**Hand-over after the visit to the kiosk builder**

The customer builds unattended drinks kiosks and wants a six-axis collaborative robot arm with a cup holder. It stands on the serving counter, holds a cup under the spout, presses on the lid without a tool change and sets the cup down on the same counter. They will take 1,000 arms a year and service them with their own technicians.

**Work**
- Payload 3 kg at the tool face, tool included. Reach 624 mm from the base axis to the centre of the last joint.
- Filled cups weigh up to 0.5 kg. They are 90 mm over the rim and at most 75 mm wide in their lowest 55 mm. The lid's crown is 76 mm wide and 13 mm high.
- Every joint turns at 150°/s or more, and the base swings through at least a full turn.
- Repeatability 0.1 mm.

**Fit**
- The counter is drilled for four M6 screws from below, on a 110 mm circle. It has two 5 mm dowels, 110 mm apart on a line 10 mm off centre.
- Tool flange to ISO 9409-1-50-4-M6, because they also fit other tools.
- A lit surround hides the cut-outs, at most 320 mm across and 30 mm high. The arm must lift off without disturbing it.
- Arm, tool and surround together weigh at most 18 kg, for two people to lift in.

**Supply and safety**
- 48 V DC at up to 12 A, 150 W averaged over a cycle, comes up through the counter's centre with the signals. A separate 24 V feed serves the light.
- Controller and safety relay stay in the kiosk.
- Customers can reach the arm. It must stop on contact, and hold any pose when power is cut.

**Surroundings**
- Syrup, milk, steam and daily wiping with wet cloths: IP54. No cable may show outside.

## Design

## What the stretched arm asks of each joint

The worst static case is the arm stretched level. The tool face then lies 266 + 252 + √(106² + 100.5²) = 664 mm from the shoulder axis, so 3 kg there gives 3 × 9.81 × 0.664 = 19.5 N m. The arm's own weight is the larger share. I estimate 60 N m in all at the shoulder (J2), 30 at the elbow (J3) and 8 at the first wrist joint (J4), to be confirmed by weighing. The base joint (J1) lifts nothing but accelerates everything.

## Links that pass beside each other

An in-line arm with forked joints keeps its loads central, but the fork stops the forearm when it folds. I set the links side by side. The tubes' centre lines are 106 mm apart and their radii 33.5 and 31.5 mm, so 41 mm stays free between them. The elbow joint turns 165° each way; near the end of that the wrist would meet the shoulder housing, which the controller prevents. Upper arm 266, forearm 252 and wrist offset 106 mm add up to 624 mm.

The shoulder axis is only 93 mm over the counter. At 10° below level the elbow's barrel would be about 4 mm off the counter and could crush a customer's fingers. The controller must therefore stop J2 at level, 90° each way from upright, where 93 − 42 leaves about 50 mm; the model's note still allows 100° and has to be changed. The joint itself can turn 360° each way, and the model shows that whole travel. The wrist closing on the shoulder could crush fingers too, so the controller also keeps the wrist the 25 mm that they need off shoulder and upper arm; a limit on the elbow joint alone won't do, because J4 swings the last joint's housing 106 + 39 = 145 mm out toward them. Both cost only low or tightly folded poses. A whole hand needs 100 mm, so there the stop on contact has to protect it. It also has to protect fingers in three gaps that no limit can widen: the cup ring comes down to 4 mm off the counter and its bar to 12 mm, the lid press with it to 28 + 40 − 44.5 = 23.5 mm, and as the base turns, the shoulder passes only 93 − 51 − 27 = 15 mm over the lit surround.

## One hollow joint in three sizes

Each joint is a T-shaped housing with a frameless motor, a strain wave gear, a brake and two encoders round a central tube. A planetary gear is tougher, but 3 arcminutes of backlash at 624 mm is 0.54 mm, and the brief allows 0.1.

| | J1, J2 | J3 | J4 to J6 |
|---|---|---|---|
| Barrel | 102 mm | 84 mm | 78 mm |
| Gear size, ratio | 20, 120:1 | 17, 100:1 | 14, 100:1 |
| Worst static torque | 60 N m | 30 N m | 8 N m |
| Continuous / peak | 63 / 113 N m | 35 / 70 N m | 14 / 36 N m |
| Speed | 175°/s | 180°/s | 180°/s |
| Brake at the output | 108 N m | 50 N m | 20 N m |

J2's continuous torque is 0.75 N m × 120 × 0.7 efficiency = 63 N m. At 100:1 it would turn faster but give only 52.5 N m, less than the load. The next smaller joint, at 35 N m, fails too. Using the largest joint everywhere would put 102 mm barrels at the wrist, where their weight loads J2 most.

One crossed roller bearing per joint takes thrust, radial load and tilting; two spaced ball bearings would lengthen the barrel. J1's has a 50 mm bore, an 80 mm outside and 13 mm of width, and feels the arm's whole tilting moment. Its supplier must confirm the life.

## Carrying torque through thin, hollow parts

The flexspline, the gear's thin output cup, is screwed to a steel output shaft. In the large joint eight M5 screws on a 24 mm circle, at about 10.8 kN each and a friction of 0.15, grip 8 × 10.8 × 0.15 × 12 = 156 N m against the peak of 113. Dowels take what a crash adds. The wrist's output flange is tighter: six M3 screws, at about 3 kN each, press it on the bearing's inner ring at a mean radius of 17 mm, which grips 6 × 3 × 0.15 × 17 = 46 N m against a peak of 36. Its flexspline is the tightest: eight M3 screws, at about 4 kN each on an 18 mm circle, grip 8 × 4 × 0.15 × 9 = 43 N m.

Between links, a spigot enters a socket and radial M3 screws hold it. At J2 each of the sixteen carries 113,000 / 46 / 16 = 154 N. A dowel in a slot lets each seam close one way only.

## Tubes sized for stiffness

The upper arm tube is 6061 aluminium, 67 mm outside with a 3 mm wall. J2's peak stresses it to 113,000 / 9,240 = 12 MPa. The payload bends its 145 mm span by 19,500 × 145 / (69,000 × 309,500) = 0.13 mrad, under 0.1 mm at the tool. The forearm tube is 63 mm with the same wall. Both are turned, with ends flared to meet the barrels.

## Castings, turned parts and mouldings at this volume

A year's arms need 2,000 large, 1,000 medium and 3,000 small housings. Milling a large one starts from a block of 119 × 103 × 111 mm, 3.7 kg, most of it chips. I choose gravity die casting in A356, then boring. The walls are about 3 to 5 mm in the branch and at both ends, and up to 16 mm round gear and stator; the branch is cored. The elbow is cast the same way, round a sand core.

Flanges, foot and rear plates are turned from 6061; the shafts are steel. The caps are moulded in PC-ABS, with draft and a 2 mm wall.

## Wires that twist inside the arm

Outside cables are ruled out, and slip rings would add wear in every joint. The harness runs through each joint's central tube and twists, so J1 turns 360° each way. The 12 A supply sizes the wires, since the 150 W mean is only 3.1 A. Three red and three black wires carry 4 A each, in contacts good for 6.5 A. With the signal cable they form a bundle of about 5 mm in a bore of at least 9 mm. Each section has small plugs that pass the tube one after another.

The safety relay feeds brake coils and gate drivers on a line of its own. A stop kills the motor bridges and closes the brakes whatever the controllers do.

## Keeping milk out and grease in

Rubber bands cover all ten seams. Where a seam turns, the band presses a PTFE ring against the housing. Caps seal on foam squeezed from 2 to 1.4 mm. Lip seals and O-rings close the gear room, which holds food-grade grease.

## Cup and lid without a tool change

The cup ring has an 84 mm bore, so a 90 mm rim hangs on it. Its 76 mm mouth lets the standing cup out. A gripper would hold more shapes, but needs a drive and eats payload. The ring is 24 mm high; with its top 28 mm over the counter it clears by 4 mm.

The lid press sits on the last joint's rear cap, so turning the wrist over brings it to the cup. Its pocket, 77 mm wide and 14 mm deep, clears the crown, and the face bears on the lid's rim.

## A surround the arm lifts out of

The lit disc is 288 mm across and 27 mm high, with spun aluminium cones inside and outside an acrylic light ring. Its 124 mm hole passes the 122 mm foot. That leaves an open gap round the barrel, 11 mm wide. A rubber skirt grips the foot's flange, so spills stay in a gutter 9 mm deep until someone wipes it.

J2's peak pulls hardest on a foot screw when the arm points straight away from it: at most 113,000 / (55 + 61) = 974 N, little for M6.

## Building and opening it

Each joint is built on the bench: stator, rotor with brake, gear, bearing, flange, encoders, board. Shoulder, forearm and wrist are screwed up as units, where a driver reaches all round. The arm then grows upward from the foot. Under each cap lie the board and its plugs, where the customer's technicians reach them; inside the housing, only stator and magnets are bonded. There are no stops or home switches. A gauge in a 2 mm hole of the housing and in a slot of the next link's lip sets each zero.

## Check against the brief

The model that follows doesn't yet have the separate watch on travel and contact; that holds up its release.

- **Payload 3 kg:** to be confirmed by weighing. On estimated masses J2 needs 60 of its 63 N m, and an arm a tenth heavier would need 64. The gear's life is rated at 52 N m, so frequent moves at full stretch shorten it. Before release that life has to be worked out for the kiosk's cycle; if the weighed arm needs more than 63 N m, J2 must get a stronger motor and gear.
- **Reach 624 mm:** met; it is 624 mm from the shoulder axis and, with the arm's sideways offset of 126 mm, 637 mm from the base axis.
- **Speed 150°/s:** met at continuous torque; the slowest joints reach 175.
- **Base swing:** met, 360° each way.
- **Repeatability 0.1 mm:** to be tested.
- **Cups and lids:** weight met, cup and holder making 0.5 + 0.7 = 1.2 of the 3 kg; sizes met, but the ring's mouth has only 1 mm in all to spare, so drawing it off a standing cup is to be tested, and so is the lid force.
- **Counter and tool flange:** met; the foot has four M6 threads on 110 mm and its dowel holes 110 mm apart, 10 mm off centre, and the tool flange four M6 on 50 mm.
- **Surround:** met, 288 by 27 mm; the arm lifts out.
- **Mass 18 kg:** met by estimate, 15.5 kg; to be weighed.
- **Supply:** it enters at the foot's centre through pins good for 16 A, and the light has its own 24 V plug; 12 A held by the controller; the 150 W mean is to be tested.
- **Holding without power:** met by calculation, the brakes giving at least 1.6 times the static torque.
- **Stop on contact:** not met yet, as the separate watch is missing; then to be tested, also on a hand under the elbow and on fingers under the cup ring and its bar, the lid press and the shoulder. It relies on motor current and on the difference between the two encoders.
- **IP54:** to be tested.
- **No outside cable:** met; the harness runs inside from foot to tool flange, and the light's lead under the disc.
- **Volume of 1,000 a year:** processes chosen for it; not costed.

Two points of the control stay open. With no hard stops, travel rests on the controller. A fault there could drive the arm on to a customer, so a second, safety-rated controller in the kiosk must follow encoders and motor currents by itself, and open the safety relay when a joint passes its limit, the wrist comes too near the arm or the arm touches someone. How it gets its readings over the signal cable has to be worked out. A crash may slip the flexspline slightly before its dowels bite; the output encoder sees it, but how the controller then corrects the offset between the two encoders is still to be settled.

design.py (build123d, millimetres) builds the pieces and their assembly, and ends with product, the parts list, where each made piece names the folder of its shop programs. Its other words: bodies: what moves as one, the first standing still; joins: how the copies of a body hold; joints: a tree, each at 0 in the pose drawn; couples: gears, screws, belts and cables; cables: drawn only; order: each copy with the way it comes from, and how far; show: about six seconds of the product at work; stands: false if it is held, hung or bolted down; mounted: what a wall, door or bench holds; yearly: how many are made in a year; spec: the ratings, loads, sizes and flows of such a product; drives: what moves each axis; tools: tool points with their payload; tolerances: datums, sizes and fits that matter, by piece. Part 1 of 3:

FILE: design.py
"""Six-axis collaborative arm of a drinks kiosk: 3 kg, 624 mm reach, with cup holder, lid press and lit trim disc."""

import functools
import math
from collections import defaultdict
from dataclasses import dataclass

from build123d import *


# ---- Links and pose
SHOULDER_HEIGHT = 93  # J2 over the counter
UPPER_ARM, FOREARM = 266, 252
FLANGE_REACH = 100.5  # J5 to the tool face
UPPER_TUBE_D, FORE_TUBE_D, TUBE_WALL = 67, 63, 3
UPPER_FLARES, FORE_FLARES = (18, 10), (14, 9)  # lengths of the flared ends, root first
ELBOW_BEND, ELBOW_WALL = 43.5, 7
ELBOW_LEGS = (53, 48)  # corner to the band at J3, and to the band at the forearm tube
UPPER_RISE, FORE_RISE, TOOL_RISE, TOOL_SWING = 44, 25, 0, 5  # degrees

# ---- Seams: a spigot in a socket, a pin that clocks it, radial screws through the socket's lip, a rubber band over them
BAND_W, BAND_T, BAND_STRETCH = 9, 1.5, 0.02
LIP_T, LIP_L, LEDGE = 3.5, 8.5, 3
SEAM_SINK = 0.2  # screw heads under the lip's skin
SEAM_PIN_OUT, SEAM_PIN_HOLE, SEAM_SLOT_W, SEAM_SLOT_L = 3, 2.98, 3.04, 6  # a dowel is pressed into each spigot and enters a slot in the lip
ZERO_D, ZERO_DEPTH, ZERO_Z, ZERO_ANGLE = 2, 3, 7, 270  # a gauge in this hole of the housing and in the slot of the next lip sets the axis's zero
BAND_SQUEEZE = 0.4  # a band is so much wider than its groove, and seals on both shoulders
SLIDE_T = 0.8  # PTFE ring, which the band of a turning seam presses on the housing's face
FIT, SEAM_FIT, GLUE, LEAD_IN = 0.1, 0.05, 0.05, 0.5  # play of a pilot, of a seam's spigot and of a bonded seat; chamfer
SLIP, CLOSE = 0.01, 0.005  # play of the fine-bored and of the ground seats that centre rotor and encoders
EDGE_BREAK = 0.3  # chamfer or radius on the turned and trimmed edges that a hand meets
PRESS, TUBE_PRESS, BUSH_PRESS, SEAL_PRESS = 0.01, 0.03, 0.08, 0.2  # interference of a bearing, the cable tube, its bush and a seal's rubber case

# ---- Caps
SLANT, CAP_DEPTH, CAP_WALL, CAP_ROUND, DRAFT = 15, 25, 2, 5, 1
BEAD_OUT, BEAD_H, GASKET_T, GASKET_GAP = 0.8, 2.5, 2, 1.4  # closed-cell foam, squeezed 30%
NOTCH_W, NOTCH_DEPTH, WASHER_T = 7.4, 5, 0.5  # pockets of the cap screws, and the nylon washers that seal them
BLEND = 8  # between barrel and branch
CUFF_OUT, CUFF_BACK, CUFF_RISE, CUFF_SLOPE = 0.5, 2.5, 0.4, 0.5  # raised output end of a barrel: its length at the back, what it gains on the flanks for each mm of radius, its edge's slope

# ---- Inside of a joint, all
WALL, CLAMP_T, CLAMP_SCREWS, SEAL_W, BALL_W, PLATE_T = 3.5, 5, 8, 4, 4, 5
SHAFT_COLLAR, SHAFT_PILOT = 2, 4
# Clamp ring and flange bear on the roller bearing alone, which may be 0.1 under its width: they stay so far off the housing and off the shaft.
CLAMP_SPIGOT, CLAMP_GAP, SHAFT_GAP = 0.7, 0.5, 0.3
CLAMP_CORD, CLAMP_GLAND = 1.5, (1.8, 1.25)  # O-ring between clamp ring and housing, inside the screws; its room across and along the axis: squeezed 13 to 27%
SHAFT_CORD, SHAFT_GLAND = 1, (0.8, 1.4)  # O-ring between output shaft and flange, outside the screws: squeezed 20%
PIN_D, PIN_L, PIN_ROOM, FLANGE_PINS = 3, 8, 0.6, (0, 180)  # the screws' grip carries the gear's peak torque from the flexspline to the flange, and these dowels what a crash adds
PIN_HOLE, PIN_POSITION = 3.08, 0.02  # the dowels stand in the shaft; flange and flexspline have room to go over all of them at once; zone of the reamed holes
BOSS_WASHER_T, BUSH_COLLAR, BUSH_COLLAR_T = 1, 1.5, 1
TUBE_SEAL_W, TUBE_ROOM, TUBE_OUT, TUBE_BUSH_L, TUBE_LEAD_IN = 3, 0.5, 8, 4, 0.4  # cable tube: its seal, its gap in the rotor, its end past the reader's seat
GEAR_EFFICIENCY, TOP_SPEED = 0.7, 180
PLATE_SEAT, PLATE_STEP = 6, 0.5
ROTOR_PITCH, RELIEF_W, RELIEF_DEPTH, NUT_OVER = 0.75, 2, 0.6, 0.5  # both threads of the rotor run out into a relief to DIN 76, and each nut's thread reaches over it
WAVE_FLAT, NUT_PILOT, NUT_FIT, NOSE_THREAD, NUT_COLLAR = 0.45, 1.5, 0.03, 3.5, 3  # the wave generator sits on two flats of the rotor's nose, under a nut
NOSE_L = NUT_PILOT + RELIEF_W + NOSE_THREAD  # past the wave generator
NUT_THREAD = (NUT_PILOT + RELIEF_W - NUT_OVER, NOSE_L + 0.3)  # from the nut's bearing face; the cable tube's seal lies beyond it
NUT_L = NUT_THREAD[1] + TUBE_SEAL_W
BRAKE_HUB, BRAKE_FLAT, BRAKE_TEETH, BRAKE_ANGLES = 5, 0.8, 12, (60, 180, 300)
HUB_SHORT = 0.3  # the rear journal ends so far inside its bearing, which the brake's hub clamps
MOTOR_SLOTS, MOTOR_POLES, AIR_GAP = 18, 20, 0.6
RING_T, RING_GAP, RING_DISH, SENSOR_GAP = 2, 1.3, 1, 0.6  # encoder rings, and their distance from the reader and from its sensors
RING_PILOT = 2.5  # the motor's ring is the rear nut of the rotor
RING_HUB_T, RING_SCREW_Z, RING_SCREW_ANGLES = 3, 6.2, (90, 210)  # two set screws lock the output's ring on the cable tube
PCB_T, BOARD_D, BOARD_BORE, BOARD_PCD, BOARD_ANGLES, BOARD_LIFT = 1.6, 66, 22, 58, (30, 150, 270), 6
BOARD_NOTCH_R, PILLAR_NOTCH_W = 26.5, 11.2
HARNESS_ANGLE, MOTOR_ANGLE, THERMISTOR_ANGLE, SENSOR_ANGLE, LEAD_NOTCH_W = 0, 105, 166, 225, 12
PLUG_R, INNER_PLUG_R, CONTACT_PITCH = 25, 13, 2  # mouths of the sockets that face outward, and of those that face the hole
PAIR_ANGLES, SIGNAL_ANGLE = (217, 264, 311), 176  # the sockets that face the hole, whose plugs pass the cable tube
BRAKE_PLUG_Y, ENCODER_PLUG_Y = 6.5, -3

# ---- Foot: it lifts out through the disc's hole, and its screws come up through the counter
FOOT_D, FOOT_T, FOOT_FLOOR, FOOT_RECESS_D, FOOT_RECESS = 122, 18, 13, 44, 5
SUPPLY_THREAD, SUPPLY_PITCH, SUPPLY_TAIL = 16, 1.5, 15  # panel socket for the plug that comes up through the counter
FOOT_PCD, FOOT_TAP = 110, (12, 14)
FOOT_DOWEL, FOOT_DOWEL_AT, FOOT_DOWEL_DEPTH, FOOT_SLOT = 5, (55, 10), 4, 7
SOLE_RING, SOLE_CORD, SOLE_GROOVE = 90, 2, (2.7, 1.5)  # O-ring on the counter, round the plug's hole; width and depth of its groove

# ---- Trim disc
DISC_D, DISC_BASE_T, DISC_BASE_BORE, DISC_SHEET = 288, 3, 190, 1.2
DISC_HOLE, DISC_TOP, DISC_LAND, DISC_RIM_Z = 124, 27, 4, 7
LIGHT_D, LIGHT_W, LIGHT_Z = 216, 10, (17.5, 15)  # heights of the ring's inner and outer edge
LIGHT_LEDGE, LIGHT_WALL, LED_W, LED_LEAD, LED_ANGLE = 4, 2.5, 8, 3, 40
LIGHT_SHUT_OFF = 4  # draft of the diffuser's inner wall, on which the mould's halves shut round the lead's notch
LIGHT_GATE = 2  # upright land at the foot of the diffuser's outer wall, from which the gate is cut
LIGHT_PLUG_D, LIGHT_PLUG_L, LIGHT_PLUG_R = 10, 32, 78
LEAD_NOTCH, LEAD_Z = (6, 5), 5.5  # the light's lead is potted in a notch of the diffuser
SKIRT_T, SKIRT_GRIP, SKIRT_LIP = 2, 0.8, 4  # under the open gap round the barrel, a skirt seals the disc on the foot's flange

# ---- Tool flange: ISO 9409-1-50-4-M6
ISO_D, ISO_L, ISO_RECESS, ISO_DEPTH, ISO_PCD, ISO_DOWEL, ISO_THREAD = 63, 6.5, 31.5, 6.2, 50, 6, 9
FLANGE_FLOOR = 14
SOCKET_Z, SOCKET_ANGLE, SOCKET_SEAT, BUTTON_Z, BUTTON_ANGLE, BUTTON_SEAT = -27, 225, 16, -37, 45, 8
TOOL_BOARD_D, TOOL_BOARD_PCD, TOOL_BOARD_ANGLES = 50, 38, (0, 90, 180, 270)
TOOL_PLUG_R, TOOL_SIGNAL_AT, TOOL_LEAD_R = 3, (4, -10), 21.5  # mouths of the harness's two sockets and of the two outer ones

# ---- Cup holder; z from the tool face, x up
ADAPTER_D, ADAPTER_T, ADAPTER_BORE, ADAPTER_CBORE, ADAPTER_DOWEL = 72, 16, 22, 7, 5.98
TOOL_START, TOOL_TOP, TOOL_SLANT, TOOL_WALL = -6, 75, 21, 4.5
TOOL_SCREW_Z, TOOL_SCREW_ANGLES = 10, (168, 192, 270)
NECK_Z, NECK_SLANT = 84, 28  # where the neck's back meets the bar's underside
BAR_DROP, BAR_T, BAR_W, BAR_ROUND = 44, 12, 26, 2.5
TOOL_ROUND, TOOL_EDGE, BAR_BLEND = 2, 1, 6  # round the slanted end and the heel; chamfer at the flange; blend from the end into the bar
CUP_Z, CUP_D, CUP_BORE, CUP_H, CUP_RISE = 276, 96, 84, 24, 4  # a cup of 90 hangs by its rim
CUP_MOUTH, TIP_BEND, TIP_FLARE = 76, 16, 14  # lets the lowest 55 of a standing cup out; the tips turn outward as a lead-in
TAIL_L, TAIL_BEVEL, TAIL_SCREW_Y, TAIL_SCREW_Z, TAIL_CBORE = 16, 4, 6.5, 6.5, 4.5
PRESS_D, PRESS_BODY_D, PRESS_H, PRESS_RIM = 89, 80, 16.5, 3
PRESS_DISH, PRESS_POCKET, PRESS_FLOOR = 3, 77, 2.5  # clears a lid's crown of 76 x 13, so that the face bears on the lid's rim

# thread: pitch, clearance hole, head diameter, key
METRIC = {2.5: (0.45, 2.9, 4.5, 2), 3: (0.5, 3.4, 5.5, 2.5), 4: (0.7, 4.5, 7, 3), 5: (0.8, 5.5, 8.5, 4), 6: (1, 6.6, 10, 5)}
CSK_D = 6.72  # ISO 10642 M3
UP = (Align.CENTER, Align.CENTER, Align.MIN)
DOWN = (Align.CENTER, Align.CENTER, Align.MAX)


@dataclass(frozen=True)
class Size:
    """One size of joint. z runs along its axis from the output to the cap, x along its branch."""

    name: str
    d: float  # barrel
    front: float  # branch axis to the band at the output
    branch: float  # barrel axis to the band on the branch
    seam_screws: int
    cap_angles: tuple
    cap_pcd: float
    gear: int  # strain wave set
    spline_d: float
    spline_w: float
    spline_pcd: float
    spline_screws: int
    cup_l: float
    boss_d: float
    boss_pcd: float
    boss_angles: tuple  # of the flexspline's screws
    boss_thread: float
    pin_pcd: float
    boss_pins: tuple  # angles of its dowels
    flange_screws: int
    thread: float  # of the output flange's screws
    flange_pcd: float
    roller: tuple  # crossed roller bearing: bore, outside, width
    hub_d: float  # where the output seal runs
    tube_d: float
    journals: tuple  # rotor bearings: front and rear bore
    stator_d: float
    stack: float
    winding: float
    stator_bore: float
    magnet_bore: float
    brake_d: float
    brake_l: float
    rotor_thread: float
    standoff: float
    pillar: float
    ratio: int
    gear_torques: tuple  # N m: the set's limits for the mean and for the repeated peak
    motor_torque: float  # for good
    motor_amps: float  # amplitude of the phase current at that torque
    motor_rpm: int  # at that torque, on 48 V
    brake_torque: float
    grease: float  # grams in the gear

    rated = property(lambda j: min(j.gear_torques[0], round(j.motor_torque * j.ratio * GEAR_EFFICIENCY)))
    speed = property(lambda j: min(TOP_SPEED, 6 * j.motor_rpm // j.ratio))
    r = property(lambda j: j.d / 2)
    lip_r = property(lambda j: j.r - BAND_T)
    socket_r = property(lambda j: j.lip_r - LIP_T)
    room_r = property(lambda j: j.r - WALL)
    pitch_d = property(lambda j: 2.54 * j.gear)
    boss_t = property(lambda j: round(j.pitch_d / 12, 1))
    clamp_pcd = property(lambda j: j.roller[1] + 8)
    clamp_d = property(lambda j: j.clamp_pcd + 7.5)
    band_r = property(lambda j: round(j.lip_r * (1 - BAND_STRETCH) - 0.05, 1))
    collar_d = property(lambda j: j.spline_pcd - 6)  # of the output shaft; the circular spline's screws pass it
    ball_r = property(lambda j: ball_d(j.journals[0]) / 2 + SLIP / 2)
    rotor_seal_d = property(lambda j: j.journals[0] + 10)
    plate_r = property(lambda j: j.room_r - PLATE_STEP)
    rotor_bore = property(lambda j: j.tube_d + 2 * TUBE_ROOM)
    wave_seat = property(lambda j: j.rotor_thread + 1)
    tube_seal_d = property(lambda j: j.tube_d + 6)
    nut_d = property(lambda j: j.tube_seal_d + 6)  # it bears on the cam, inside the flexible bearing
    nut_flats = property(lambda j: j.nut_d - 3)
    brake_seat = property(lambda j: j.journals[1] - 2)
    reader_hub_r = property(lambda j: ball_d(j.tube_d) / 2 + 1.2)
    brake_pcd = property(lambda j: j.brake_d - 6)
    ring_d = property(lambda j: j.brake_d - 13)
    sleeve_r = property(lambda j: j.stator_d / 2 + 5)  # wall round the stator, inside the branch
    # stations along the axis
    face = property(lambda j: -j.front + BAND_W / 2 + 0.5)
    roller_z = property(lambda j: j.face + CLAMP_T)
    recess_z = property(lambda j: j.roller_z - CLAMP_SPIGOT + CLAMP_GAP)
    gland_z = property(lambda j: j.roller_z - CLAMP_SPIGOT + CLAMP_GLAND[1])
    shaft_z = property(lambda j: j.roller_z - SHAFT_PILOT + SHAFT_GAP)
    cup_z = property(lambda j: j.roller_z + j.roller[2] + SHAFT_COLLAR)
    boss_pin_depth = property(lambda j: PIN_L + PIN_ROOM - j.boss_t + 0.2)
    bulkhead = property(lambda j: j.cup_z + j.cup_l)
    spline_z = property(lambda j: j.bulkhead - j.spline_w)
    wave_z = property(lambda j: j.bulkhead - 0.3)
    seal_z = property(lambda j: j.bulkhead + 0.5)
    ball_z = property(lambda j: j.seal_z + SEAL_W + 1)
    stack_z = property(lambda j: j.ball_z + BALL_W + 1 + j.winding)
    plate_z = property(lambda j: j.stack_z + j.stack + j.winding + 1)
    brake_z = property(lambda j: j.plate_z + PLATE_T)
    rear_ball_z = property(lambda j: j.brake_z - BALL_W)
    thread_z = property(lambda j: j.brake_z + BRAKE_HUB + RING_PILOT)
    reader_z = property(lambda j: j.brake_z + j.standoff)
    rotor_z = property(lambda j: (j.spline_z - NOSE_L, j.reader_z - RING_GAP - RING_DISH - 0.2))
    tube_ball_z = property(lambda j: j.reader_z + (PCB_T - BALL_W) / 2)
    board_z = property(lambda j: j.reader_z + PCB_T + BOARD_LIFT)
    tube_z = property(lambda j: (j.shaft_z, j.reader_z + TUBE_OUT))
    top = property(lambda j: j.brake_z + j.pillar + CAP_WALL + NOTCH_DEPTH)
    rim = property(lambda j: Plane(origin=(0, 0, j.top - CAP_DEPTH)).rotated((0, -SLANT, 0)))
    socket = property(lambda j: Plane(origin=(j.branch, 0, 0), x_dir=(0, 0, 1), z_dir=(1, 0, 0)))


LARGE = Size("Large", d=102, front=62, branch=64, seam_screws=16, cap_angles=(45, 135, 225, 315), cap_pcd=84,
             gear=20, spline_d=70, spline_w=7.5, spline_pcd=62, spline_screws=16, cup_l=28.8, boss_d=32, boss_pcd=24,
             boss_angles=tuple(range(0, 360, 45)), boss_thread=5, pin_pcd=27, boss_pins=(22.5, 112.5, 202.5, 292.5),
             flange_screws=8, thread=4, flange_pcd=40, roller=(50, 80, 13), hub_d=60, tube_d=15, journals=(30, 25),
             stator_d=70, stack=10, winding=5, stator_bore=51, magnet_bore=40, brake_d=50, brake_l=15.5, rotor_thread=20, standoff=20, pillar=30,
             ratio=120, gear_torques=(64, 113), motor_torque=0.75, motor_amps=7.2, motor_rpm=3500, brake_torque=0.9, grease=16)
MEDIUM = Size("Medium", d=84, front=53, branch=57, seam_screws=12, cap_angles=(60, 180, 300), cap_pcd=68,
              gear=17, spline_d=60, spline_w=6.5, spline_pcd=54, spline_screws=16, cup_l=28, boss_d=28, boss_pcd=21,
              boss_angles=tuple(range(0, 360, 60)), boss_thread=5, pin_pcd=20, boss_pins=(30, 150, 270),
              flange_screws=6, thread=4, flange_pcd=31, roller=(40, 65, 10), hub_d=48, tube_d=12, journals=(25, 20),
              stator_d=60, stack=10, winding=4.5, stator_bore=43, magnet_bore=33, brake_d=50, brake_l=11.5, rotor_thread=16, standoff=16, pillar=25,
              ratio=100, gear_torques=(51, 70), motor_torque=0.5, motor_amps=5.5, motor_rpm=4000, brake_torque=0.5, grease=10)
SMALL = Size("Small", d=78, front=53, branch=53, seam_screws=8, cap_angles=(60, 180, 300), cap_pcd=62,
             gear=14, spline_d=50, spline_w=6, spline_pcd=44, spline_screws=8, cup_l=24.5, boss_d=23, boss_pcd=18,
             boss_angles=(20, 60, 120, 160, 200, 240, 300, 340), boss_thread=3, pin_pcd=18, boss_pins=(90, 270),
             flange_screws=6, thread=3, flange_pcd=24, roller=(30, 55, 10), hub_d=38, tube_d=12, journals=(25, 20),
             stator_d=50, stack=8, winding=4, stator_bore=35, magnet_bore=26, brake_d=44, brake_l=11.5, rotor_thread=16, standoff=16, pillar=25,
             ratio=100, gear_torques=(14, 36), motor_torque=0.25, motor_amps=3.4, motor_rpm=5000, brake_torque=0.2, grease=5.5)
SIZES = (LARGE, MEDIUM, SMALL)
FOOT_SEAM = SHOULDER_HEIGHT - LARGE.front
FLANGE_SEAM = SMALL.front - FLANGE_REACH
UPPER_SPAN = UPPER_ARM - LARGE.branch - MEDIUM.branch  # band to band
FORE_SPAN = FOREARM - ELBOW_LEGS[1] - SMALL.branch
BAR_END = CUP_Z - CUP_D / 2
ELBOW_SOCKETS = (Plane(origin=(0, ELBOW_LEGS[0], 0), x_dir=(1, 0, 0), z_dir=(0, 1, 0)), Plane(origin=(ELBOW_LEGS[1], 0, 0), x_dir=(0, -1, 0), z_dir=(1, 0, 0)))
FOOT_SOCKET, FLANGE_SOCKET = Plane.XY.offset(FOOT_SEAM), Plane(origin=(0, 0, FLANGE_SEAM), x_dir=(1, 0, 0), z_dir=(0, 0, -1))

FLANGE_PIN_DEPTH = PIN_L / 2 + PIN_ROOM
SEAM_PIN_DEPTH = PIN_L - SEAM_PIN_OUT + PIN_ROOM

# thread and drill depths of the blind holes
SEAM_TAP, SPLINE_TAP, CLAMP_TAP, PILLAR_TAP, FLANGE_TAP, TAIL_TAP = (6, 7.5), (7, 7.8), (6, 7.5), (6, 7.5), (7.5, 8.7), (7.6, 9)
BOSS_TAP = {3: (5.5, 6.5), 5: (7, 8.5)}
ISO_TAP = (ISO_THREAD, 11)


# ---- Sketches and features that several pieces use
def sin(a):
    return math.sin(math.radians(a))


def cos(a):
    return math.cos(math.radians(a))


def tan(a):
    return math.tan(math.radians(a))


def ball_d(bore):
    """Outside of a ball bearing of the 67 series."""
    return bore + (7 if bore >= 20 else 6)


def spaced(count, half_step=False):
    return [360 / count * (k + half_step / 2) for k in range(count)]


def ring(pcd, angles, z=0, flip=False):
    """Places on a bolt circle, looking along +z, or along -z if flipped."""
    return [Rot(0, 0, a) * Pos(pcd / 2, 0, z) * Rot(180 * flip, 0, 0) for a in angles]


def radial(r, angles, z=0):
    """Places round a barrel, looking outward."""
    return [Rot(0, 0, a) * Pos(r, 0, z) * Rot(0, 90, 0) for a in angles]


def half_section(*corners):
    """Half section of a round piece: corners (r, z), or (r, z, chamfer); a negative chamfer is a radius."""
    with BuildSketch() as sketch:
        with BuildLine():
            Polyline(*[c[:2] for c in corners], close=True)
        make_face()
        for r, z, size in (c for c in corners if len(c) == 3):
            corner = sketch.vertices().sort_by_distance((r, z, 0))[0]
            chamfer(corner, size) if size > 0 else fillet(corner, -size)
    return Plane.XZ * sketch.sketch


def annulus(bore, d, z0, z1, edge=0):
    return half_section(*[(r, z, edge) if edge else (r, z) for r, z in ((bore / 2, z0), (d / 2, z0), (d / 2, z1), (bore / 2, z1))])


def tapped_holes(places, d, thread, drill, pitch=None):
    """Blind tapped holes that go in against each place's z."""
    core = (d - (pitch or METRIC[d][0])) / 2
    with BuildPart() as hole:
        revolve(half_section((0, 1), (d / 2, 1), (d / 2, -thread), (core, -thread), (core, -drill), (0, -drill - core * tan(31))), Axis.Z)
    with Locations(*places):
        add(hole.part, mode=Mode.SUBTRACT)


def plain_holes(places, d, depth):
    with Locations(*places):
        Cylinder(d / 2, depth, align=DOWN, mode=Mode.SUBTRACT)


def pin_holes(places, d, depth):
    """Blind reamed holes, which end in the drill's point."""
    with BuildPart() as hole:
        revolve(half_section((0, 1), (d / 2, 1), (d / 2, -depth), (0, -depth - d / 2 * tan(31))), Axis.Z)
    with Locations(*places):
        add(hole.part, mode=Mode.SUBTRACT)


def sunk_holes(places, depth):
    """Countersunk holes for M3; each place is the top of the screw's head."""
    r = METRIC[3][1] / 2
    with BuildPart() as hole:
        revolve(half_section((0, 0.5), (CSK_D / 2 + 0.5, 0.5), (r, r - CSK_D / 2), (r, -depth), (0, -depth)), Axis.Z)
    with Locations(*places):
        add(hole.part, mode=Mode.SUBTRACT)


def seam_places(j, r=None):
    """The radial screws of a seam, about the middle of its band."""
    return radial(r or j.lip_r - SEAM_SINK, spaced(j.seam_screws, True))


def seam_pin_place(j, z=0):
    """Where the dowel leaves a spigot: on its x, between two screws."""
    return radial(j.socket_r - SEAM_FIT / 2, [0], z)[0]


def lip_corners(j, z=0, way=1):
    """A socket's lip about its band's middle, from the skin to the floor."""
    root, end = z - way * BAND_W / 2, z + way * (LIP_L - BAND_W / 2)
    return [(j.lip_r, root), (j.lip_r, end), (j.socket_r, end, LEAD_IN), (j.socket_r, root)]


def pierce_lip(j, plane):
    """A lip's countersunk holes, and the slot on its x for the spigot's dowel."""
    sunk_holes([plane * p for p in seam_places(j)], LIP_T + 0.5)
    with Locations(plane * Pos(j.lip_r - LIP_T / 2, 0, LIP_L - BAND_W / 2 - SEAM_SLOT_L)):
        Box(LIP_T + 2, SEAM_SLOT_W, SEAM_SLOT_L, align=UP, mode=Mode.SUBTRACT)


def add_socket(j, plane):
    """The lip that takes the next spigot."""
    revolve(plane * half_section(*lip_corners(j)), Axis(plane.origin, plane.z_dir))
    pierce_lip(j, plane)


def notches(angles, width, r, z, depth, taper=0, mode=Mode.SUBTRACT):
    """Round-ended slots that run outward from their centre on radius r."""
    with BuildSketch(Plane.XY.offset(z)) as slots:
        with Locations(*ring(2 * r + 30, angles)):
            SlotCenterToCenter(30, width)
    extrude(slots.sketch, amount=depth, taper=taper, mode=mode)


# ---- Joint housing and cap
def cuff(j):
    """The raised output end of a barrel. Its saddle-shaped edge is where an oval cone leaves the cylinder, so it draws from the die."""
    r, rise = j.r + CUFF_OUT, CUFF_RISE * j.r
    with BuildPart() as raised:
        for past in (-12, rise + 3):
            with BuildSketch(Plane.XY.offset(j.face + CUFF_BACK + past)):
                Ellipse(r - CUFF_SLOPE * past, r - CUFF_SLOPE * (past - rise))
        loft(ruled=True)
        Cylinder(r, 2 * j.d, rotation=(0, 0, 180), mode=Mode.INTERSECT)
    return raised.part


@functools.cache
def barrel_and_branch(j):
    """The T of a joint, longer than needed at its three ends."""
    with BuildPart() as tee:
        Cylinder(j.r, 2 * j.d, rotation=(0, 0, 180))
        Cylinder(j.r - 0.25, j.d, rotation=(0, 90, 0), align=UP)
        fillet(tee.edges().filter_by(GeomType.BSPLINE), BLEND)
        add(cuff(j))
    return tee.part


@functools.cache
def branch_pocket(j):
    """Cored room of the branch. It opens into the room under the cap, as the way of the harness."""
    start, floor = j.cap_pcd / 2 * cos(j.cap_angles[0]) + 5.5, j.branch - BAND_W / 2
    wide, narrow = j.r - 4.75, j.socket_r - LEDGE
    with BuildPart() as pocket:
        revolve(Rot(0, 90, 0) * half_section((0, start), (wide, start, -3), (wide, floor - 5, -2), (narrow, floor - 2.5), (narrow, floor + 30), (0, floor + 30)), Axis.X)
        revolve(half_section((0, -j.d), (j.clamp_pcd / 2 + 3, -j.d), (j.clamp_pcd / 2 + 3, j.cup_z), (j.sleeve_r, j.cup_z + 6), (j.sleeve_r, j.d), (0, j.d)), Axis.Z, mode=Mode.SUBTRACT)
    return pocket.part


def housing_bores(j):
    """Corners of the stepped bore from the output face to the cap."""
    seal_r, stator_r = j.rotor_seal_d / 2, (j.stator_d + GLUE) / 2
    recess, roller_r, spline_r = j.clamp_d / 2 + 0.1, j.roller[1] / 2, j.spline_d / 2
    seat, floor, web, step = j.roller_z + j.roller[2], j.ball_z + BALL_W, j.seal_z + SEAL_W, j.plate_z + PLATE_SEAT
    gland = roller_r + CLAMP_GLAND[0]
    return [(recess, j.face - 1), (recess, j.recess_z), (gland, j.recess_z), (gland, j.gland_z), (roller_r, j.gland_z, 0.3), (roller_r, seat),
            (spline_r + 0.5, seat), (spline_r + 0.5, j.spline_z - 0.5), (spline_r, j.spline_z), (spline_r, j.bulkhead),
            (j.pitch_d / 2 + 1, j.bulkhead), (j.pitch_d / 2 + 1, j.seal_z), (seal_r, j.seal_z, LEAD_IN), (seal_r, web), (j.ball_r, web),
            (j.ball_r, floor, LEAD_IN), (stator_r - 1, floor), (stator_r - 1, j.stack_z), (stator_r, j.stack_z), (stator_r, j.plate_z, LEAD_IN),
            (j.plate_r, j.plate_z), (j.plate_r, step - PLATE_STEP), (j.room_r, step), (j.room_r, j.top)]


def zero_place(j):
    """It lines up with the next lip's slot when J1 or J5 stands at 0, and any other axis a quarter turn from the stretched arm."""
    return radial(j.r + CUFF_OUT, [ZERO_ANGLE], j.face + ZERO_Z)[0]


def make_housing(j):
    with BuildPart() as housing:
        add(barrel_and_branch(j))
        split(bisect_by=Plane.XY.offset(j.face), keep=Keep.TOP)
        split(bisect_by=j.rim, keep=Keep.BOTTOM)
        split(bisect_by=j.socket.offset(-BAND_W / 2), keep=Keep.BOTTOM)
        add(branch_pocket(j), mode=Mode.SUBTRACT)
        revolve(half_section((0, j.face - 1), *housing_bores(j), (0, j.top)), Axis.Z, mode=Mode.SUBTRACT)
        add_socket(j, j.socket)
        tapped_holes(ring(j.clamp_pcd, spaced(CLAMP_SCREWS, True), j.recess_z, flip=True), 3, *CLAMP_TAP)
        tapped_holes(ring(j.spline_pcd, spaced(j.spline_screws), j.bulkhead, flip=True), 3, *SPLINE_TAP)
        tapped_holes(ring(j.cap_pcd, j.cap_angles, j.plate_z), 3, *PILLAR_TAP)
        pin_holes([zero_place(j)], ZERO_D, ZERO_DEPTH)
    return housing.part


@functools.cache
def cap_outside(j):
    """The cap as a solid, with its bead, running on below the rim."""
    low = j.top - 2 * CAP_DEPTH
    with BuildPart() as bead:
        with Locations((0, 0, low)):
            Cylinder(j.r + BEAD_OUT, 2 * CAP_DEPTH, align=UP)
        split(bisect_by=j.rim.offset(GASKET_GAP + BEAD_H), keep=Keep.BOTTOM)
        fillet(bead.edges().filter_by(GeomType.ELLIPSE), BEAD_OUT)
    with BuildPart() as cap:
        revolve(half_section((0, low), (j.r, low), (j.r - 2 * CAP_DEPTH * tan(DRAFT), j.top, -CAP_ROUND), (0, j.top)), Axis.Z)
        add(bead.part)
        notches(j.cap_angles, NOTCH_W, j.cap_pcd / 2, j.top - NOTCH_DEPTH, NOTCH_DEPTH + 1, taper=-DRAFT)
        plain_holes(ring(j.cap_pcd, j.cap_angles, j.top), METRIC[3][1], NOTCH_DEPTH + CAP_WALL)
    return cap.part


@functools.cache
def cap_inside(j):
    """The room under the cap, less the bosses round its screw pockets."""
    low, r = j.top - 2 * CAP_DEPTH - 5, j.r - CAP_WALL
    with BuildPart() as room:
        revolve(half_section((0, low), (r + 5 * tan(DRAFT), low), (r - (2 * CAP_DEPTH - CAP_WALL) * tan(DRAFT), j.top - CAP_WALL, CAP_WALL - CAP_ROUND), (0, j.top - CAP_WALL)), Axis.Z)
        notches(j.cap_angles, NOTCH_W + 3, j.cap_pcd / 2, j.top - NOTCH_DEPTH - CAP_WALL, NOTCH_DEPTH + 1, taper=-DRAFT)
    return room.part


def make_cap(j):
    with BuildPart() as cap:
        add(cap_outside(j))
        split(bisect_by=j.rim.offset(GASKET_GAP), keep=Keep.TOP)
        add(cap_inside(j), mode=Mode.SUBTRACT)
    return cap.part


def gasket_radii(j):
    return j.r + BEAD_OUT, j.r - 2.5


def make_gasket(j):
    outer, inner = gasket_radii(j)
    with BuildPart() as gasket:
        with BuildSketch():
            Ellipse(outer / cos(SLANT), outer)
            Ellipse(inner / cos(SLANT), inner, mode=Mode.SUBTRACT)
        extrude(amount=GASKET_T)
    return gasket.part


def make_band(j):
    h = (BAND_W + BAND_SQUEEZE) / 2
    with BuildPart() as band:  # as moulded, 2% under the lip's size, so that it grips; stretched on, it stands up to 1 further out
        revolve(half_section((j.band_r, -h), (j.r, -h, -0.6), (j.r, h, -0.6), (j.band_r, h)), Axis.Z)
    return band.part


def slide_ring_diameters(j):
    return 2 * j.socket_r + 0.3, j.d - 0.4


def make_slide_ring(j):
    with BuildPart() as slide:  # its rim is the bright line beside the band
        revolve(annulus(*slide_ring_diameters(j), 0, SLIDE_T), Axis.Z)
    return slide.part


# ---- Made pieces inside a joint, all
def make_output_flange(j):
    out, back, spigot = -j.front - BAND_W / 2, -j.front + BAND_W / 2, j.socket_r - SEAM_FIT / 2
    pilot, bore = j.roller[0] / 2, j.tube_d / 2
    seat, collar, gland, step = j.roller_z - SHAFT_PILOT, bore + BUSH_COLLAR, pilot + SHAFT_GLAND[0], j.roller_z - SHAFT_GLAND[1]
    with BuildPart() as flange:  # solid to the spigot's end, because its screws pull it over the gap to the shaft
        revolve(half_section((bore, out, LEAD_IN), (spigot, out, LEAD_IN), (spigot, back), (j.hub_d / 2, back), (j.hub_d / 2, j.roller_z, LEAD_IN),
                        (gland, j.roller_z, 0.3), (gland, step), (pilot, step, 0.3), (pilot, seat), (collar, seat), (collar, seat - BUSH_COLLAR_T), (bore, seat - BUSH_COLLAR_T)), Axis.Z)
        plain_holes(ring(j.flange_pcd, FLANGE_PINS, seat), PIN_HOLE, FLANGE_PIN_DEPTH)
        plain_holes(ring(j.flange_pcd, spaced(j.flange_screws, True), out, flip=True), METRIC[j.thread][1], j.roller_z - out)
        tapped_holes([Pos(0, 0, -j.front) * p for p in seam_places(j, spigot)], 3, *SEAM_TAP)
        pin_holes([seam_pin_place(j, -j.front)], SEAM_PIN_HOLE, SEAM_PIN_DEPTH)
    return flange.part


def make_cable_bush(j):
    mouth, seat = -j.front - BAND_W / 2 - 1.5, j.roller_z - SHAFT_PILOT
    r, bore = (j.tube_d - FIT) / 2, j.tube_d / 2 - 1
    with BuildPart() as bush:  # its collar is shut in between flange and shaft, flush with the flange, so that it takes none of the screws' pull
        revolve(half_section((bore, mouth, -0.8), (r, mouth), (r, seat - BUSH_COLLAR_T), (r + BUSH_COLLAR, seat - BUSH_COLLAR_T), (r + BUSH_COLLAR, seat), (bore, seat)), Axis.Z)
    return bush.part


def make_output_shaft(j):
    start, seat, bore = j.shaft_z, (j.roller[0] - SLIP) / 2, j.tube_d / 2
    with BuildPart() as shaft:  # from quenched and tempered bar, about 30 HRC: its collar bears the pull of all the flange's screws
        revolve(half_section((bore, start, LEAD_IN), (seat, start, LEAD_IN), (seat, j.cup_z - SHAFT_COLLAR), (j.collar_d / 2, j.cup_z - SHAFT_COLLAR),
                        (j.collar_d / 2, j.cup_z - 0.5), (j.boss_d / 2 + 0.5, j.cup_z - 0.5), (j.boss_d / 2, j.cup_z), (bore, j.cup_z, 0.3)), Axis.Z)
        tapped_holes(ring(j.flange_pcd, spaced(j.flange_screws, True), start, flip=True), j.thread, *FLANGE_TAP)
        tapped_holes(ring(j.boss_pcd, j.boss_angles, j.cup_z), j.boss_thread, *BOSS_TAP[j.boss_thread])
        plain_holes(ring(j.flange_pcd, FLANGE_PINS, start, flip=True), PIN_D, FLANGE_PIN_DEPTH)
        plain_holes(ring(j.pin_pcd, j.boss_pins, j.cup_z), PIN_D, j.boss_pin_depth)
    return shaft.part


def boss_washer_diameters(j):
    return j.tube_d + 0.6, j.boss_pcd + METRIC[j.boss_thread][2] + 1


def make_boss_washer(j):
    with BuildPart() as washer:  # spreads the screws' load on the flexspline's boss, and shuts the dowels in
        revolve(annulus(*boss_washer_diameters(j), 0, BOSS_WASHER_T), Axis.Z)
        plain_holes(ring(j.boss_pcd, j.boss_angles, BOSS_WASHER_T), METRIC[j.boss_thread][1], BOSS_WASHER_T)
    return washer.part


def make_clamp_ring(j):
    seal_r, spigot, back = j.hub_d / 2 + 5, (j.roller[1] - FIT) / 2, j.roller_z - CLAMP_SPIGOT
    with BuildPart() as clamp:  # steel, so that it doesn't dish between its screws and its spigot
        revolve(half_section((seal_r, j.face, LEAD_IN), (j.clamp_d / 2, j.face), (j.clamp_d / 2, back, LEAD_IN), (spigot, back), (spigot, j.roller_z), (seal_r - 1.5, j.roller_z),
                        (seal_r - 1.5, j.face + SEAL_W), (seal_r, j.face + SEAL_W)), Axis.Z)
        sunk_holes(ring(j.clamp_pcd, spaced(CLAMP_SCREWS, True), j.face, flip=True), CLAMP_T)
    return clamp.part


def rotor_seats(j):
    """The ground seats (diameter, from, to): wave generator with its nut's pilot, the seal's track, front bearing, rear bearing, brake hub with the encoder ring's pilot."""
    front, rear = j.journals
    return ((j.wave_seat - CLOSE, j.spline_z - NUT_PILOT, j.wave_z), (front - CLOSE, j.wave_z, j.ball_z), (front + PRESS, j.ball_z, j.ball_z + BALL_W),
            (rear + PRESS, j.rear_ball_z, j.brake_z - HUB_SHORT), (j.brake_seat - SLIP, j.brake_z - HUB_SHORT, j.thread_z))


def rotor_threads(j):
    """The front and the rear thread, each from the shaft's end to its relief."""
    return (j.rotor_z[0], j.rotor_z[0] + NOSE_THREAD), (j.rotor_z[1], j.thread_z + RELIEF_W)


def rotor_blank(j):
    """The rotor shaft as turned, before its reliefs and flats."""
    nose, track, front, rear, seat = (d / 2 for d, _, _ in rotor_seats(j))
    bore, magnet, thread, pilot = j.rotor_bore / 2, (j.magnet_bore - GLUE) / 2, j.rotor_thread / 2, j.spline_z - NUT_PILOT
    (start, end), collar, past, hub = j.rotor_z, j.ball_z + BALL_W, j.stack_z + j.stack, j.brake_z - HUB_SHORT
    with BuildPart() as shaft:
        revolve(half_section((bore, start), (thread, start, LEAD_IN), (thread, pilot), (nose, pilot + LEAD_IN), (nose, j.wave_z), (track, j.wave_z, LEAD_IN), (track, j.ball_z),
                        (front, j.ball_z), (front, collar), (front + 1.2, collar), (front + 1.2, collar + 1),
                        (magnet + 1.5, collar + 1), (magnet + 1.5, j.stack_z), (magnet, j.stack_z), (magnet, past, LEAD_IN), (rear + 1.2, past), (rear + 1.2, j.rear_ball_z),
                        (rear, j.rear_ball_z), (rear, hub, 0.3), (seat, hub), (seat, j.thread_z, 0.3), (thread, j.thread_z), (thread, end, LEAD_IN), (bore, end)), Axis.Z)
    return shaft.part


def make_rotor_shaft(j):
    pilot = j.spline_z - NUT_PILOT
    with BuildPart() as shaft:  # solid under the seal's hardened track
        add(rotor_blank(j))
        for z in (pilot - RELIEF_W, j.thread_z):
            revolve(annulus(j.rotor_thread - 2 * RELIEF_DEPTH, j.rotor_thread + 1, z, z + RELIEF_W), Axis.Z, mode=Mode.SUBTRACT)
        with Locations((j.brake_seat / 2 - BRAKE_FLAT, 0, j.brake_z)):  # flat that carries the brake's torque
            Box(3, j.brake_seat, j.thread_z - j.brake_z, align=(Align.MIN, Align.CENTER, Align.MIN), mode=Mode.SUBTRACT)
        with Locations(*ring(j.wave_seat - 2 * WAVE_FLAT, spaced(2), pilot)):  # flats that drive the wave generator
            Box(3, j.wave_seat, j.wave_z - pilot, align=(Align.MIN, Align.CENTER, Align.MIN), mode=Mode.SUBTRACT)
    return shaft.part


def nut_hexagon(j):
    with BuildSketch() as hexagon:
        RegularPolygon(j.nut_flats / 2, 6, major_radius=False)
    return hexagon.sketch


def make_generator_nut(j):
    pilot, thread, seat, r, (start, floor) = (j.wave_seat + NUT_FIT) / 2, j.rotor_thread / 2, j.tube_seal_d / 2, j.nut_d / 2, NUT_THREAD
    with BuildPart() as nut:  # clamps the wave generator on the rotor's shoulder, and carries the seal on the cable tube
        revolve(half_section((pilot, 0, 0.3), (r, 0, 0.3), (r, NUT_L, LEAD_IN), (seat, NUT_L, 0.3), (seat, floor), (thread, floor), (thread, start), (pilot, start)), Axis.Z)
        with BuildSketch(Plane.XY.offset(NUT_COLLAR)):
            Circle(j.nut_d)
            add(nut_hexagon(j), mode=Mode.SUBTRACT)
        extrude(amount=NUT_L, mode=Mode.SUBTRACT)
    return nut.part


def tube_seats(j):
    """The cable tube's ground seats (diameter, from, to): pressed in the output shaft; running in the seal and carrying the encoder's bearing and ring."""
    return (j.tube_d + TUBE_PRESS, j.tube_z[0], j.cup_z), (j.tube_d - CLOSE, j.cup_z, j.tube_z[1])


def make_cable_tube(j):
    (seat, start, step), (d, _, end) = tube_seats(j)
    bore = j.tube_d / 2 - 1
    with BuildPart() as tube:
        revolve(half_section((bore, start), (seat / 2, start, TUBE_LEAD_IN), (seat / 2, step), (d / 2, step), (d / 2, end, TUBE_LEAD_IN), (bore, end)), Axis.Z)
    return tube.part


def make_tube_bush(d):
    r, bore = d / 2 - 1 + BUSH_PRESS / 2, d / 2 - 1.5
    with BuildPart() as bush:  # rounds the tube's rear mouth, over which the harness bends
        revolve(half_section((bore, -TUBE_BUSH_L), (r, -TUBE_BUSH_L, 0.2), (r, 0), (d / 2, 0), (d / 2, BUSH_COLLAR_T), (bore, BUSH_COLLAR_T, -0.9)), Axis.Z)
    return bush.part


def plate_notches(j):
    """Ways of the harness and of the motor's leads: angle, and radius of the notch's centre."""
    return (HARNESS_ANGLE, j.stator_d / 2 + 3 + LEAD_NOTCH_W / 2), (MOTOR_ANGLE, j.stator_d / 2 - 6.5 + LEAD_NOTCH_W / 2)


def make_rear_plate(j):
    seat, rim = (ball_d(j.journals[1]) + SLIP) / 2, j.plate_r - SLIP / 2
    with BuildPart() as plate:  # the rear bearing locates the rotor: it is shut in between this shoulder and the brake's friction plate
        revolve(half_section((seat - 1, j.plate_z), (rim, j.plate_z, LEAD_IN), (rim, j.brake_z), (seat, j.brake_z, 0.3), (seat, j.rear_ball_z), (seat - 1, j.rear_ball_z)), Axis.Z)
        plain_holes(ring(j.cap_pcd, j.cap_angles, j.brake_z), METRIC[3][1], PLATE_T)
        plain_holes(ring(BOARD_PCD, BOARD_ANGLES, j.brake_z), 3, PLATE_T)  # tapped M3
        plain_holes(ring(j.brake_pcd, BRAKE_ANGLES, j.brake_z), 2.5, PLATE_T)  # tapped M2.5
        for angle, r in plate_notches(j):
            notches([angle], LEAD_NOTCH_W, r, j.plate_z, PLATE_T)
    return plate.part


def make_drive_board():
    with BuildPart() as board:
        Cylinder(BOARD_D / 2, PCB_T, align=UP)
        Hole(BOARD_BORE / 2)
        plain_holes(ring(BOARD_PCD, BOARD_ANGLES, PCB_T), 3.2, PCB_T)
        notches(SMALL.cap_angles, PILLAR_NOTCH_W, SMALL.cap_pcd / 2, 0, PCB_T)
        notches([HARNESS_ANGLE], LEAD_NOTCH_W, BOARD_NOTCH_R + LEAD_NOTCH_W / 2, 0, PCB_T)
    return board.part


# ---- Bought units inside a joint, all
def make_circular_spline(j):
    with BuildPart() as spline:  # the fine teeth are smooth faces
        revolve(half_section((0.501 * j.pitch_d, j.spline_z), (j.spline_d / 2, j.spline_z, 0.5), (j.spline_d / 2, j.bulkhead, 0.5), (0.501 * j.pitch_d, j.bulkhead)), Axis.Z)
        plain_holes(ring(j.spline_pcd, spaced(j.spline_screws), j.bulkhead), 3.5, j.spline_w)
    return spline.part


def make_flexspline(j):
    r, t, low, boss, bore = 0.4965 * j.pitch_d, 0.012 * j.pitch_d, j.cup_z, j.boss_d / 2, (j.tube_d + GLUE) / 2
    with BuildPart() as cup:  # the boss is bored and drilled to order
        revolve(half_section((bore, low), (boss, low), (boss, low + t / 2), (r - t / 2, low + t / 2, -4 * t), (r - t / 2, j.spline_z - t), (r, j.spline_z), (r, j.bulkhead),
                        (r - 1.5 * t, j.bulkhead), (r - 1.5 * t, low + 1.5 * t, -3 * t), (boss, low + 1.5 * t), (boss, low + j.boss_t), (bore, low + j.boss_t)), Axis.Z)
        plain_holes(ring(j.boss_pcd, j.boss_angles, low + j.boss_t), METRIC[j.boss_thread][1], j.boss_t)
        plain_holes(ring(j.pin_pcd, j.boss_pins, low + j.boss_t), PIN_HOLE, j.boss_t)
    return cup.part


def make_wave_generator(j):
    ball, track, cam, bore = 0.07 * j.pitch_d, 0.42 * j.pitch_d, 0.35 * j.pitch_d, j.wave_seat / 2
    with BuildPart() as plug:  # the solid cam is bored to order; an ellipse by a few tenths, and round here, in one with its flexible bearing
        revolve(half_section((bore, j.spline_z), (cam, j.spline_z), (cam, j.spline_z + 0.3), (cam + 0.3, j.spline_z), (0.475 * j.pitch_d, j.spline_z), (0.475 * j.pitch_d, j.wave_z),
                        (bore, j.wave_z, LEAD_IN)), Axis.Z)
        with Locations(*ring(j.wave_seat - 2 * WAVE_FLAT + SLIP, spaced(2), j.spline_z)):
            Box(1, bore, j.wave_z - LEAD_IN - j.spline_z, align=(Align.MIN, Align.CENTER, Align.MIN))
        revolve(annulus(2 * track - 0.8 * ball, 2 * track + 0.8 * ball, j.spline_z, j.spline_z + j.spline_w / 2), Axis.Z, mode=Mode.SUBTRACT)
        with Locations(*ring(2 * track, spaced(23), j.spline_z + j.spline_w / 2)):
            Sphere(ball / 2)
    return plug.part


def make_roller_outer_ring(j):
    bore, d, w = j.roller
    p, h = (bore + d) / 4, 0.27 * w
    with BuildPart() as outer:
        revolve(half_section((p + 0.25, 0), (d / 2, 0, 0.5), (d / 2, w, 0.5), (p + 0.25, w), (p + 0.25, w / 2 + h), (p + 0.25 + h, w / 2), (p + 0.25, w / 2 - h)), Axis.Z)
    return outer.part


def make_roller_inner_ring(j):
    bore, d, w = j.roller
    p, h = (bore + d) / 4, 0.27 * w
    with BuildPart() as inner:  # the row of crossed rollers is a ridge
        revolve(half_section((bore / 2, 0, 0.5), (p - 0.25, 0), (p - 0.25, w / 2 - h), (p, w / 2 - h), (p + h, w / 2), (p, w / 2 + h), (p - 0.25, w / 2 + h), (p - 0.25, w), (bore / 2, w, 0.5)), Axis.Z)
    return inner.part


def make_ball_outer_ring(bore):
    r = ball_d(bore) / 2
    with BuildPart() as outer:
        revolve(half_section((r - 1.1, 0), (r, 0, 0.2), (r, BALL_W, 0.2), (r - 1.1, BALL_W)), Axis.Z)
        with Locations((0, 0, BALL_W / 2)):
            Torus((bore + ball_d(bore)) / 4, 1.05, mode=Mode.SUBTRACT)
    return outer.part

def make_ball_inner_ring(bore):
    with BuildPart() as inner:  # the row of balls is a bead
        revolve(half_section((bore / 2, 0, 0.2), (bore / 2 + 1.1, 0), (bore / 2 + 1.1, BALL_W), (bore / 2, BALL_W, 0.2)), Axis.Z)
        with Locations((0, 0, BALL_W / 2)):
            Torus((bore + ball_d(bore)) / 4, 1)
    return inner.part


def make_lip_seal(bore, d, w=SEAL_W):
    a, b, t = bore / 2, (d + SEAL_PRESS) / 2, min(1, (d - bore) / 7)
    with BuildPart() as seal:
        revolve(half_section((a + 0.8 * t, 0), (b, 0), (b, w, 0.3), (b - t, w), (b - t, t), (a + 1.4 * t, t), (a + 0.8 * t, w - 0.6), (a, w - 0.8), (a, w - 1.3)), Axis.Z)
    return seal.part


def make_stator(j):
    with BuildPart() as stack:  # the slots with their wire are solid
        revolve(annulus(j.stator_bore, j.stator_d, 0, j.stack), Axis.Z)
        with PolarLocations(j.stator_bore / 2, MOTOR_SLOTS):
            Box(2.4, 1.2, j.stack, align=UP, mode=Mode.SUBTRACT)
    return stack.part


def make_windings(j):
    bore, d = j.stator_bore + 2.6, j.stator_d - 3.6
    with BuildPart() as windings:
        revolve(annulus(bore, d, -j.winding, 0, 1), Axis.Z)
        revolve(annulus(bore, d, j.stack, j.stack + j.winding, 1), Axis.Z)
        with Locations((0, 0, -j.winding), (0, 0, j.stack + j.winding)):
            with PolarLocations((bore + d) / 4, MOTOR_SLOTS):
                Box(d - bore, 0.9, j.winding, mode=Mode.SUBTRACT)
    return windings.part


def make_magnet_ring(j):
    with BuildPart() as rotor:
        revolve(annulus(j.magnet_bore, j.stator_bore - 2 * AIR_GAP, 0, j.stack, 0.3), Axis.Z)
        with PolarLocations(j.stator_bore / 2 - AIR_GAP, MOTOR_POLES):
            Box(3, 0.8, j.stack, align=UP, mode=Mode.SUBTRACT)
    return rotor.part


def make_brake_body(j):
    with BuildPart() as body:  # friction plate, armature and coil, on three sleeves; drawn released, and the springs drive the armature 0.2 on to the disc
        for bore, z0, z1 in ((j.brake_seat + 6, 0, 1.5), (j.brake_seat + 8, 4, 5.9), (j.brake_seat + 8, 6, j.brake_l)):
            revolve(annulus(bore, j.brake_d, z0, z1), Axis.Z)
        with Locations(*ring(j.brake_pcd, BRAKE_ANGLES)):
            Cylinder(2.25, j.brake_l, align=UP)
        plain_holes(ring(j.brake_pcd, BRAKE_ANGLES, j.brake_l), METRIC[2.5][1], j.brake_l)
    return body.part


def brake_splines(j, play=0):
    root = j.brake_seat / 2 + 1.5
    with BuildSketch() as splines:
        Circle(root + play)
        with PolarLocations(root, BRAKE_TEETH):
            Rectangle(1.8 + 2 * play, 2.5 + 2 * play)
    return splines.sketch


def make_brake_hub(j):
    with BuildPart() as hub:  # clamped between the rear bearing and the motor's encoder ring
        extrude(brake_splines(j), amount=BRAKE_HUB)
        Cylinder(j.brake_seat / 2 + 2.5, 1, align=UP)
        with BuildSketch():
            Circle(j.brake_seat / 2)
            with Locations((j.brake_seat / 2 - BRAKE_FLAT + SLIP, 0)):
                Rectangle(3, j.brake_seat, align=(Align.MIN, Align.CENTER), mode=Mode.SUBTRACT)
        extrude(amount=BRAKE_HUB, mode=Mode.SUBTRACT)
    return hub.part


def make_brake_disc(j):
    with BuildPart() as disc:  # it slides on the hub's splines, so that armature and friction plate pinch both linings
        revolve(annulus(j.brake_seat, j.brake_pcd - 6, 1.6, 3.9), Axis.Z)
        extrude(brake_splines(j, 0.03), amount=BRAKE_HUB, mode=Mode.SUBTRACT)
    return disc.part


def motor_ring_thread(j):
    return j.thread_z + RELIEF_W - NUT_OVER, j.reader_z - RING_GAP - RING_DISH


def make_motor_encoder_ring(j):
    pilot, thread, dish, low, top = j.brake_seat / 2, j.rotor_thread / 2, j.reader_hub_r + 0.5, j.brake_z + BRAKE_HUB, j.reader_z - RING_GAP
    start, floor = motor_ring_thread(j)
    with BuildPart() as disc:
        revolve(half_section((pilot, low, 0.3), (pilot + 2.5, low), (pilot + 2.5, top - RING_T), (j.ring_d / 2, top - RING_T), (j.ring_d / 2, top), (dish, top), (dish, floor),
                        (thread, floor), (thread, start), (pilot, start)), Axis.Z)
        plain_holes(ring(thread + dish, spaced(2), floor), 1.5, 2)  # for a pin spanner
    return disc.part


def ring_screws(j):
    return radial(tube_seats(j)[1][0] / 2 + RING_HUB_T, RING_SCREW_ANGLES, j.reader_z + RING_SCREW_Z)


def make_output_encoder_ring(j):
    r, dish, seat, low = j.tube_d / 2, j.reader_hub_r + 0.5, j.tube_ball_z + BALL_W, j.reader_z + PCB_T + RING_GAP
    with BuildPart() as disc:  # its lip stops on the inner ring of the reader's bearing, which sets the sensor's gap
        revolve(half_section((r, seat, 0.3), (r + 1.1, seat), (r + 1.1, low + RING_DISH), (dish, low + RING_DISH), (dish, low), (j.ring_d / 2, low), (j.ring_d / 2, low + RING_T),
                        (r + RING_HUB_T, low + RING_T), (r + RING_HUB_T, j.tube_z[1]), (r, j.tube_z[1])), Axis.Z)
        plain_holes([p * Pos(0, 0, 0.5) for p in ring_screws(j)], 2, RING_HUB_T + 1)  # tapped M2
    return disc.part


def make_encoder_reader(j):
    seat, low = (ball_d(j.tube_d) - PRESS) / 2, (PCB_T - BALL_W) / 2
    with BuildPart() as reader:  # the bearing in its hub carries the cable tube's end, and centres the sensors on the rings
        with BuildSketch():
            Circle(21)
            with Locations(*ring(BOARD_PCD - 10, BOARD_ANGLES)):
                SlotCenterToCenter(10, 7)
            Circle(seat, mode=Mode.SUBTRACT)
        extrude(amount=PCB_T)
        revolve(half_section((seat - 0.8, low - 0.4), (j.reader_hub_r, low - 0.4), (j.reader_hub_r, low + BALL_W), (seat, low + BALL_W, 0.3), (seat, low), (seat - 0.8, low)), Axis.Z)
        with Locations(*ring(j.ring_d - 6, [SENSOR_ANGLE], PCB_T / 2)):  # a sensor on each side
            Box(4, 5, PCB_T + 2 * (RING_GAP - SENSOR_GAP))
        plain_holes(ring(BOARD_PCD, BOARD_ANGLES, PCB_T), 3.2, PCB_T)
    return reader.part


# ---- Links
def link_tube(span, d, root, tip, flares):
    """A tube between two sockets, flared to their barrels; z = 0 is the middle of the band at its root."""
    r, bore, h = d / 2, d / 2 - TUBE_WALL, BAND_W / 2
    ends = [(root, flares[0], lambda s: s), (tip, flares[1], lambda s: span - s)]
    with BuildPart() as tube:
        with BuildSketch(Plane.XZ):
            with BuildLine():
                for j, flare, z in ends:
                    spigot, mouth, rim, land = j.socket_r - SEAM_FIT / 2, max(j.socket_r - 7, bore + 1), j.r - 0.25, h + 1.5
                    Polyline((bore, span / 2), (bore, z(land + flare / 2)), (mouth, z(h - 1)), (mouth, z(-h)), (spigot - LEAD_IN, z(-h)), (spigot, z(LEAD_IN - h)),
                             (spigot, z(h)), (rim - EDGE_BREAK, z(h)), (rim, z(h + EDGE_BREAK)), (rim, z(land - EDGE_BREAK)), (rim - EDGE_BREAK, z(land)))
                    TangentArc((r, z(land + flare)), (rim - EDGE_BREAK, z(land)), tangent=(0, z(0) - z(1)))
                    Line((r, z(land + flare)), (r, span / 2))
            make_face()
        revolve(axis=Axis.Z)
        for j, _, z in ends:
            plain_holes([Pos(0, 0, z(0)) * p for p in seam_places(j, j.socket_r)], 3, 7.5)  # tapped M3
            plain_holes([seam_pin_place(j, z(0))], SEAM_PIN_HOLE, 7.5)
    return tube.part


def make_upper_arm_tube():
    return link_tube(UPPER_SPAN, UPPER_TUBE_D, LARGE, MEDIUM, UPPER_FLARES)


def make_forearm_tube():
    return link_tube(FORE_SPAN, FORE_TUBE_D, MEDIUM, SMALL, FORE_FLARES)


def bend(r, past=0):
    """A rod round the elbow's corner, which ends so far past the floor of each socket."""
    with BuildPart() as rod:
        with BuildSketch(Plane.YZ.offset(ELBOW_BEND)):
            Circle(r, mode=Mode.ADD)
        revolve(axis=Axis((ELBOW_BEND, ELBOW_BEND, 0), (0, 0, -1)), revolution_arc=90)
        for socket, leg in zip(ELBOW_SOCKETS, ELBOW_LEGS):
            if length := leg - BAND_W / 2 + past - ELBOW_BEND:
                with Locations(socket.offset(ELBOW_BEND - leg)):
                    Cylinder(r, length, align=UP)
    return rod.part


def make_elbow():
    with BuildPart() as elbow:
        add(bend(MEDIUM.r))
        add(bend(MEDIUM.r - ELBOW_WALL, 1), mode=Mode.SUBTRACT)
        for socket in ELBOW_SOCKETS:
            add_socket(MEDIUM, socket)
    return elbow.part


def make_foot():
    j, (dowel_x, dowel_y) = LARGE, FOOT_DOWEL_AT
    with BuildPart() as foot:
        revolve(half_section((0, FOOT_RECESS), (FOOT_RECESS_D / 2, FOOT_RECESS), (FOOT_RECESS_D / 2, 0, LEAD_IN), (FOOT_D / 2, 0, 1), (FOOT_D / 2, FOOT_T, 1), (j.r, FOOT_T),
                        (j.r, FOOT_SEAM - BAND_W / 2), *lip_corners(j, FOOT_SEAM), (j.socket_r - LEDGE, FOOT_SEAM - BAND_W / 2), (j.socket_r - LEDGE, FOOT_FLOOR), (0, FOOT_FLOOR)), Axis.Z)
        pierce_lip(j, FOOT_SOCKET)
        revolve(annulus(SOLE_RING, SOLE_RING + 2 * SOLE_GROOVE[0], 0, SOLE_GROOVE[1]), Axis.Z, mode=Mode.SUBTRACT)
        tapped_holes(ring(FOOT_PCD, spaced(4, True), flip=True), 6, *FOOT_TAP)
        with BuildSketch():
            with Locations((dowel_x, dowel_y)):
                Circle(FOOT_DOWEL / 2)
            with Locations((-dowel_x, dowel_y)):
                SlotOverall(FOOT_SLOT, FOOT_DOWEL)
        extrude(amount=FOOT_DOWEL_DEPTH, mode=Mode.SUBTRACT)
        plain_holes([SUPPLY], SUPPLY_THREAD, FOOT_FLOOR - FOOT_RECESS)  # tapped M16 x 1.5
    return foot.part


# ---- Trim disc
def inner_cone_line():
    """The outer skin of each spun cone, from its hole outward."""
    return [(DISC_HOLE / 2, DISC_TOP), (DISC_HOLE / 2 + DISC_LAND, DISC_TOP), ((LIGHT_D - LIGHT_W) / 2 - 0.3, LIGHT_Z[0])]


def outer_cone_line():
    r = (LIGHT_D + LIGHT_W) / 2 + 0.3
    return [(r, LIGHT_Z[1]), (r + DISC_LAND, LIGHT_Z[1]), (DISC_D / 2 - 4, DISC_RIM_Z), (DISC_D / 2 - 2, DISC_BASE_T + 0.7)]


def underside(line):
    """The line one sheet thickness further in."""
    normals = [Vector(b[1] - a[1], a[0] - b[0]).normalized() for a, b in zip(line, line[1:])]
    shifts = [(m + n) / (1 + m.dot(n)) * DISC_SHEET for m, n in zip(normals[:1] + normals, normals + normals[-1:])]
    return [(r + s.X, z + s.Y) for (r, z), s in zip(line, shifts)]


def spun_cone(line):
    with BuildPart() as cone:
        revolve(half_section((*line[0], -EDGE_BREAK), *line[1:-1], (*line[-1], -EDGE_BREAK), *underside(line)[::-1]), Axis.Z)
    return cone.part


def make_inner_cone():
    return spun_cone(inner_cone_line())


def make_outer_cone():
    return spun_cone(outer_cone_line())


def skirt_corners():
    """The skirt's section: its inside from the top down, and its outside from the lip up."""
    (hole, top), (land, _) = underside(inner_cone_line())[:2]
    lip, high = FOOT_D / 2 - SKIRT_GRIP, FOOT_T - 1
    return [(hole, top), (lip, high), (lip, high - SKIRT_LIP)], [(lip + SKIRT_T, high - SKIRT_LIP), (lip + SKIRT_T, high), (hole + SKIRT_T - 0.4, top - SKIRT_T, -0.8), (land, top - SKIRT_T), (land, top)]


def make_disc_skirt():
    inside, outside = skirt_corners()
    with BuildPart() as skirt:  # bonded under the inner cone and drawn as moulded; what runs down the arm stays on the foot's flange, where a cloth reaches it
        revolve(half_section(*inside, *outside), Axis.Z)
    return skirt.part
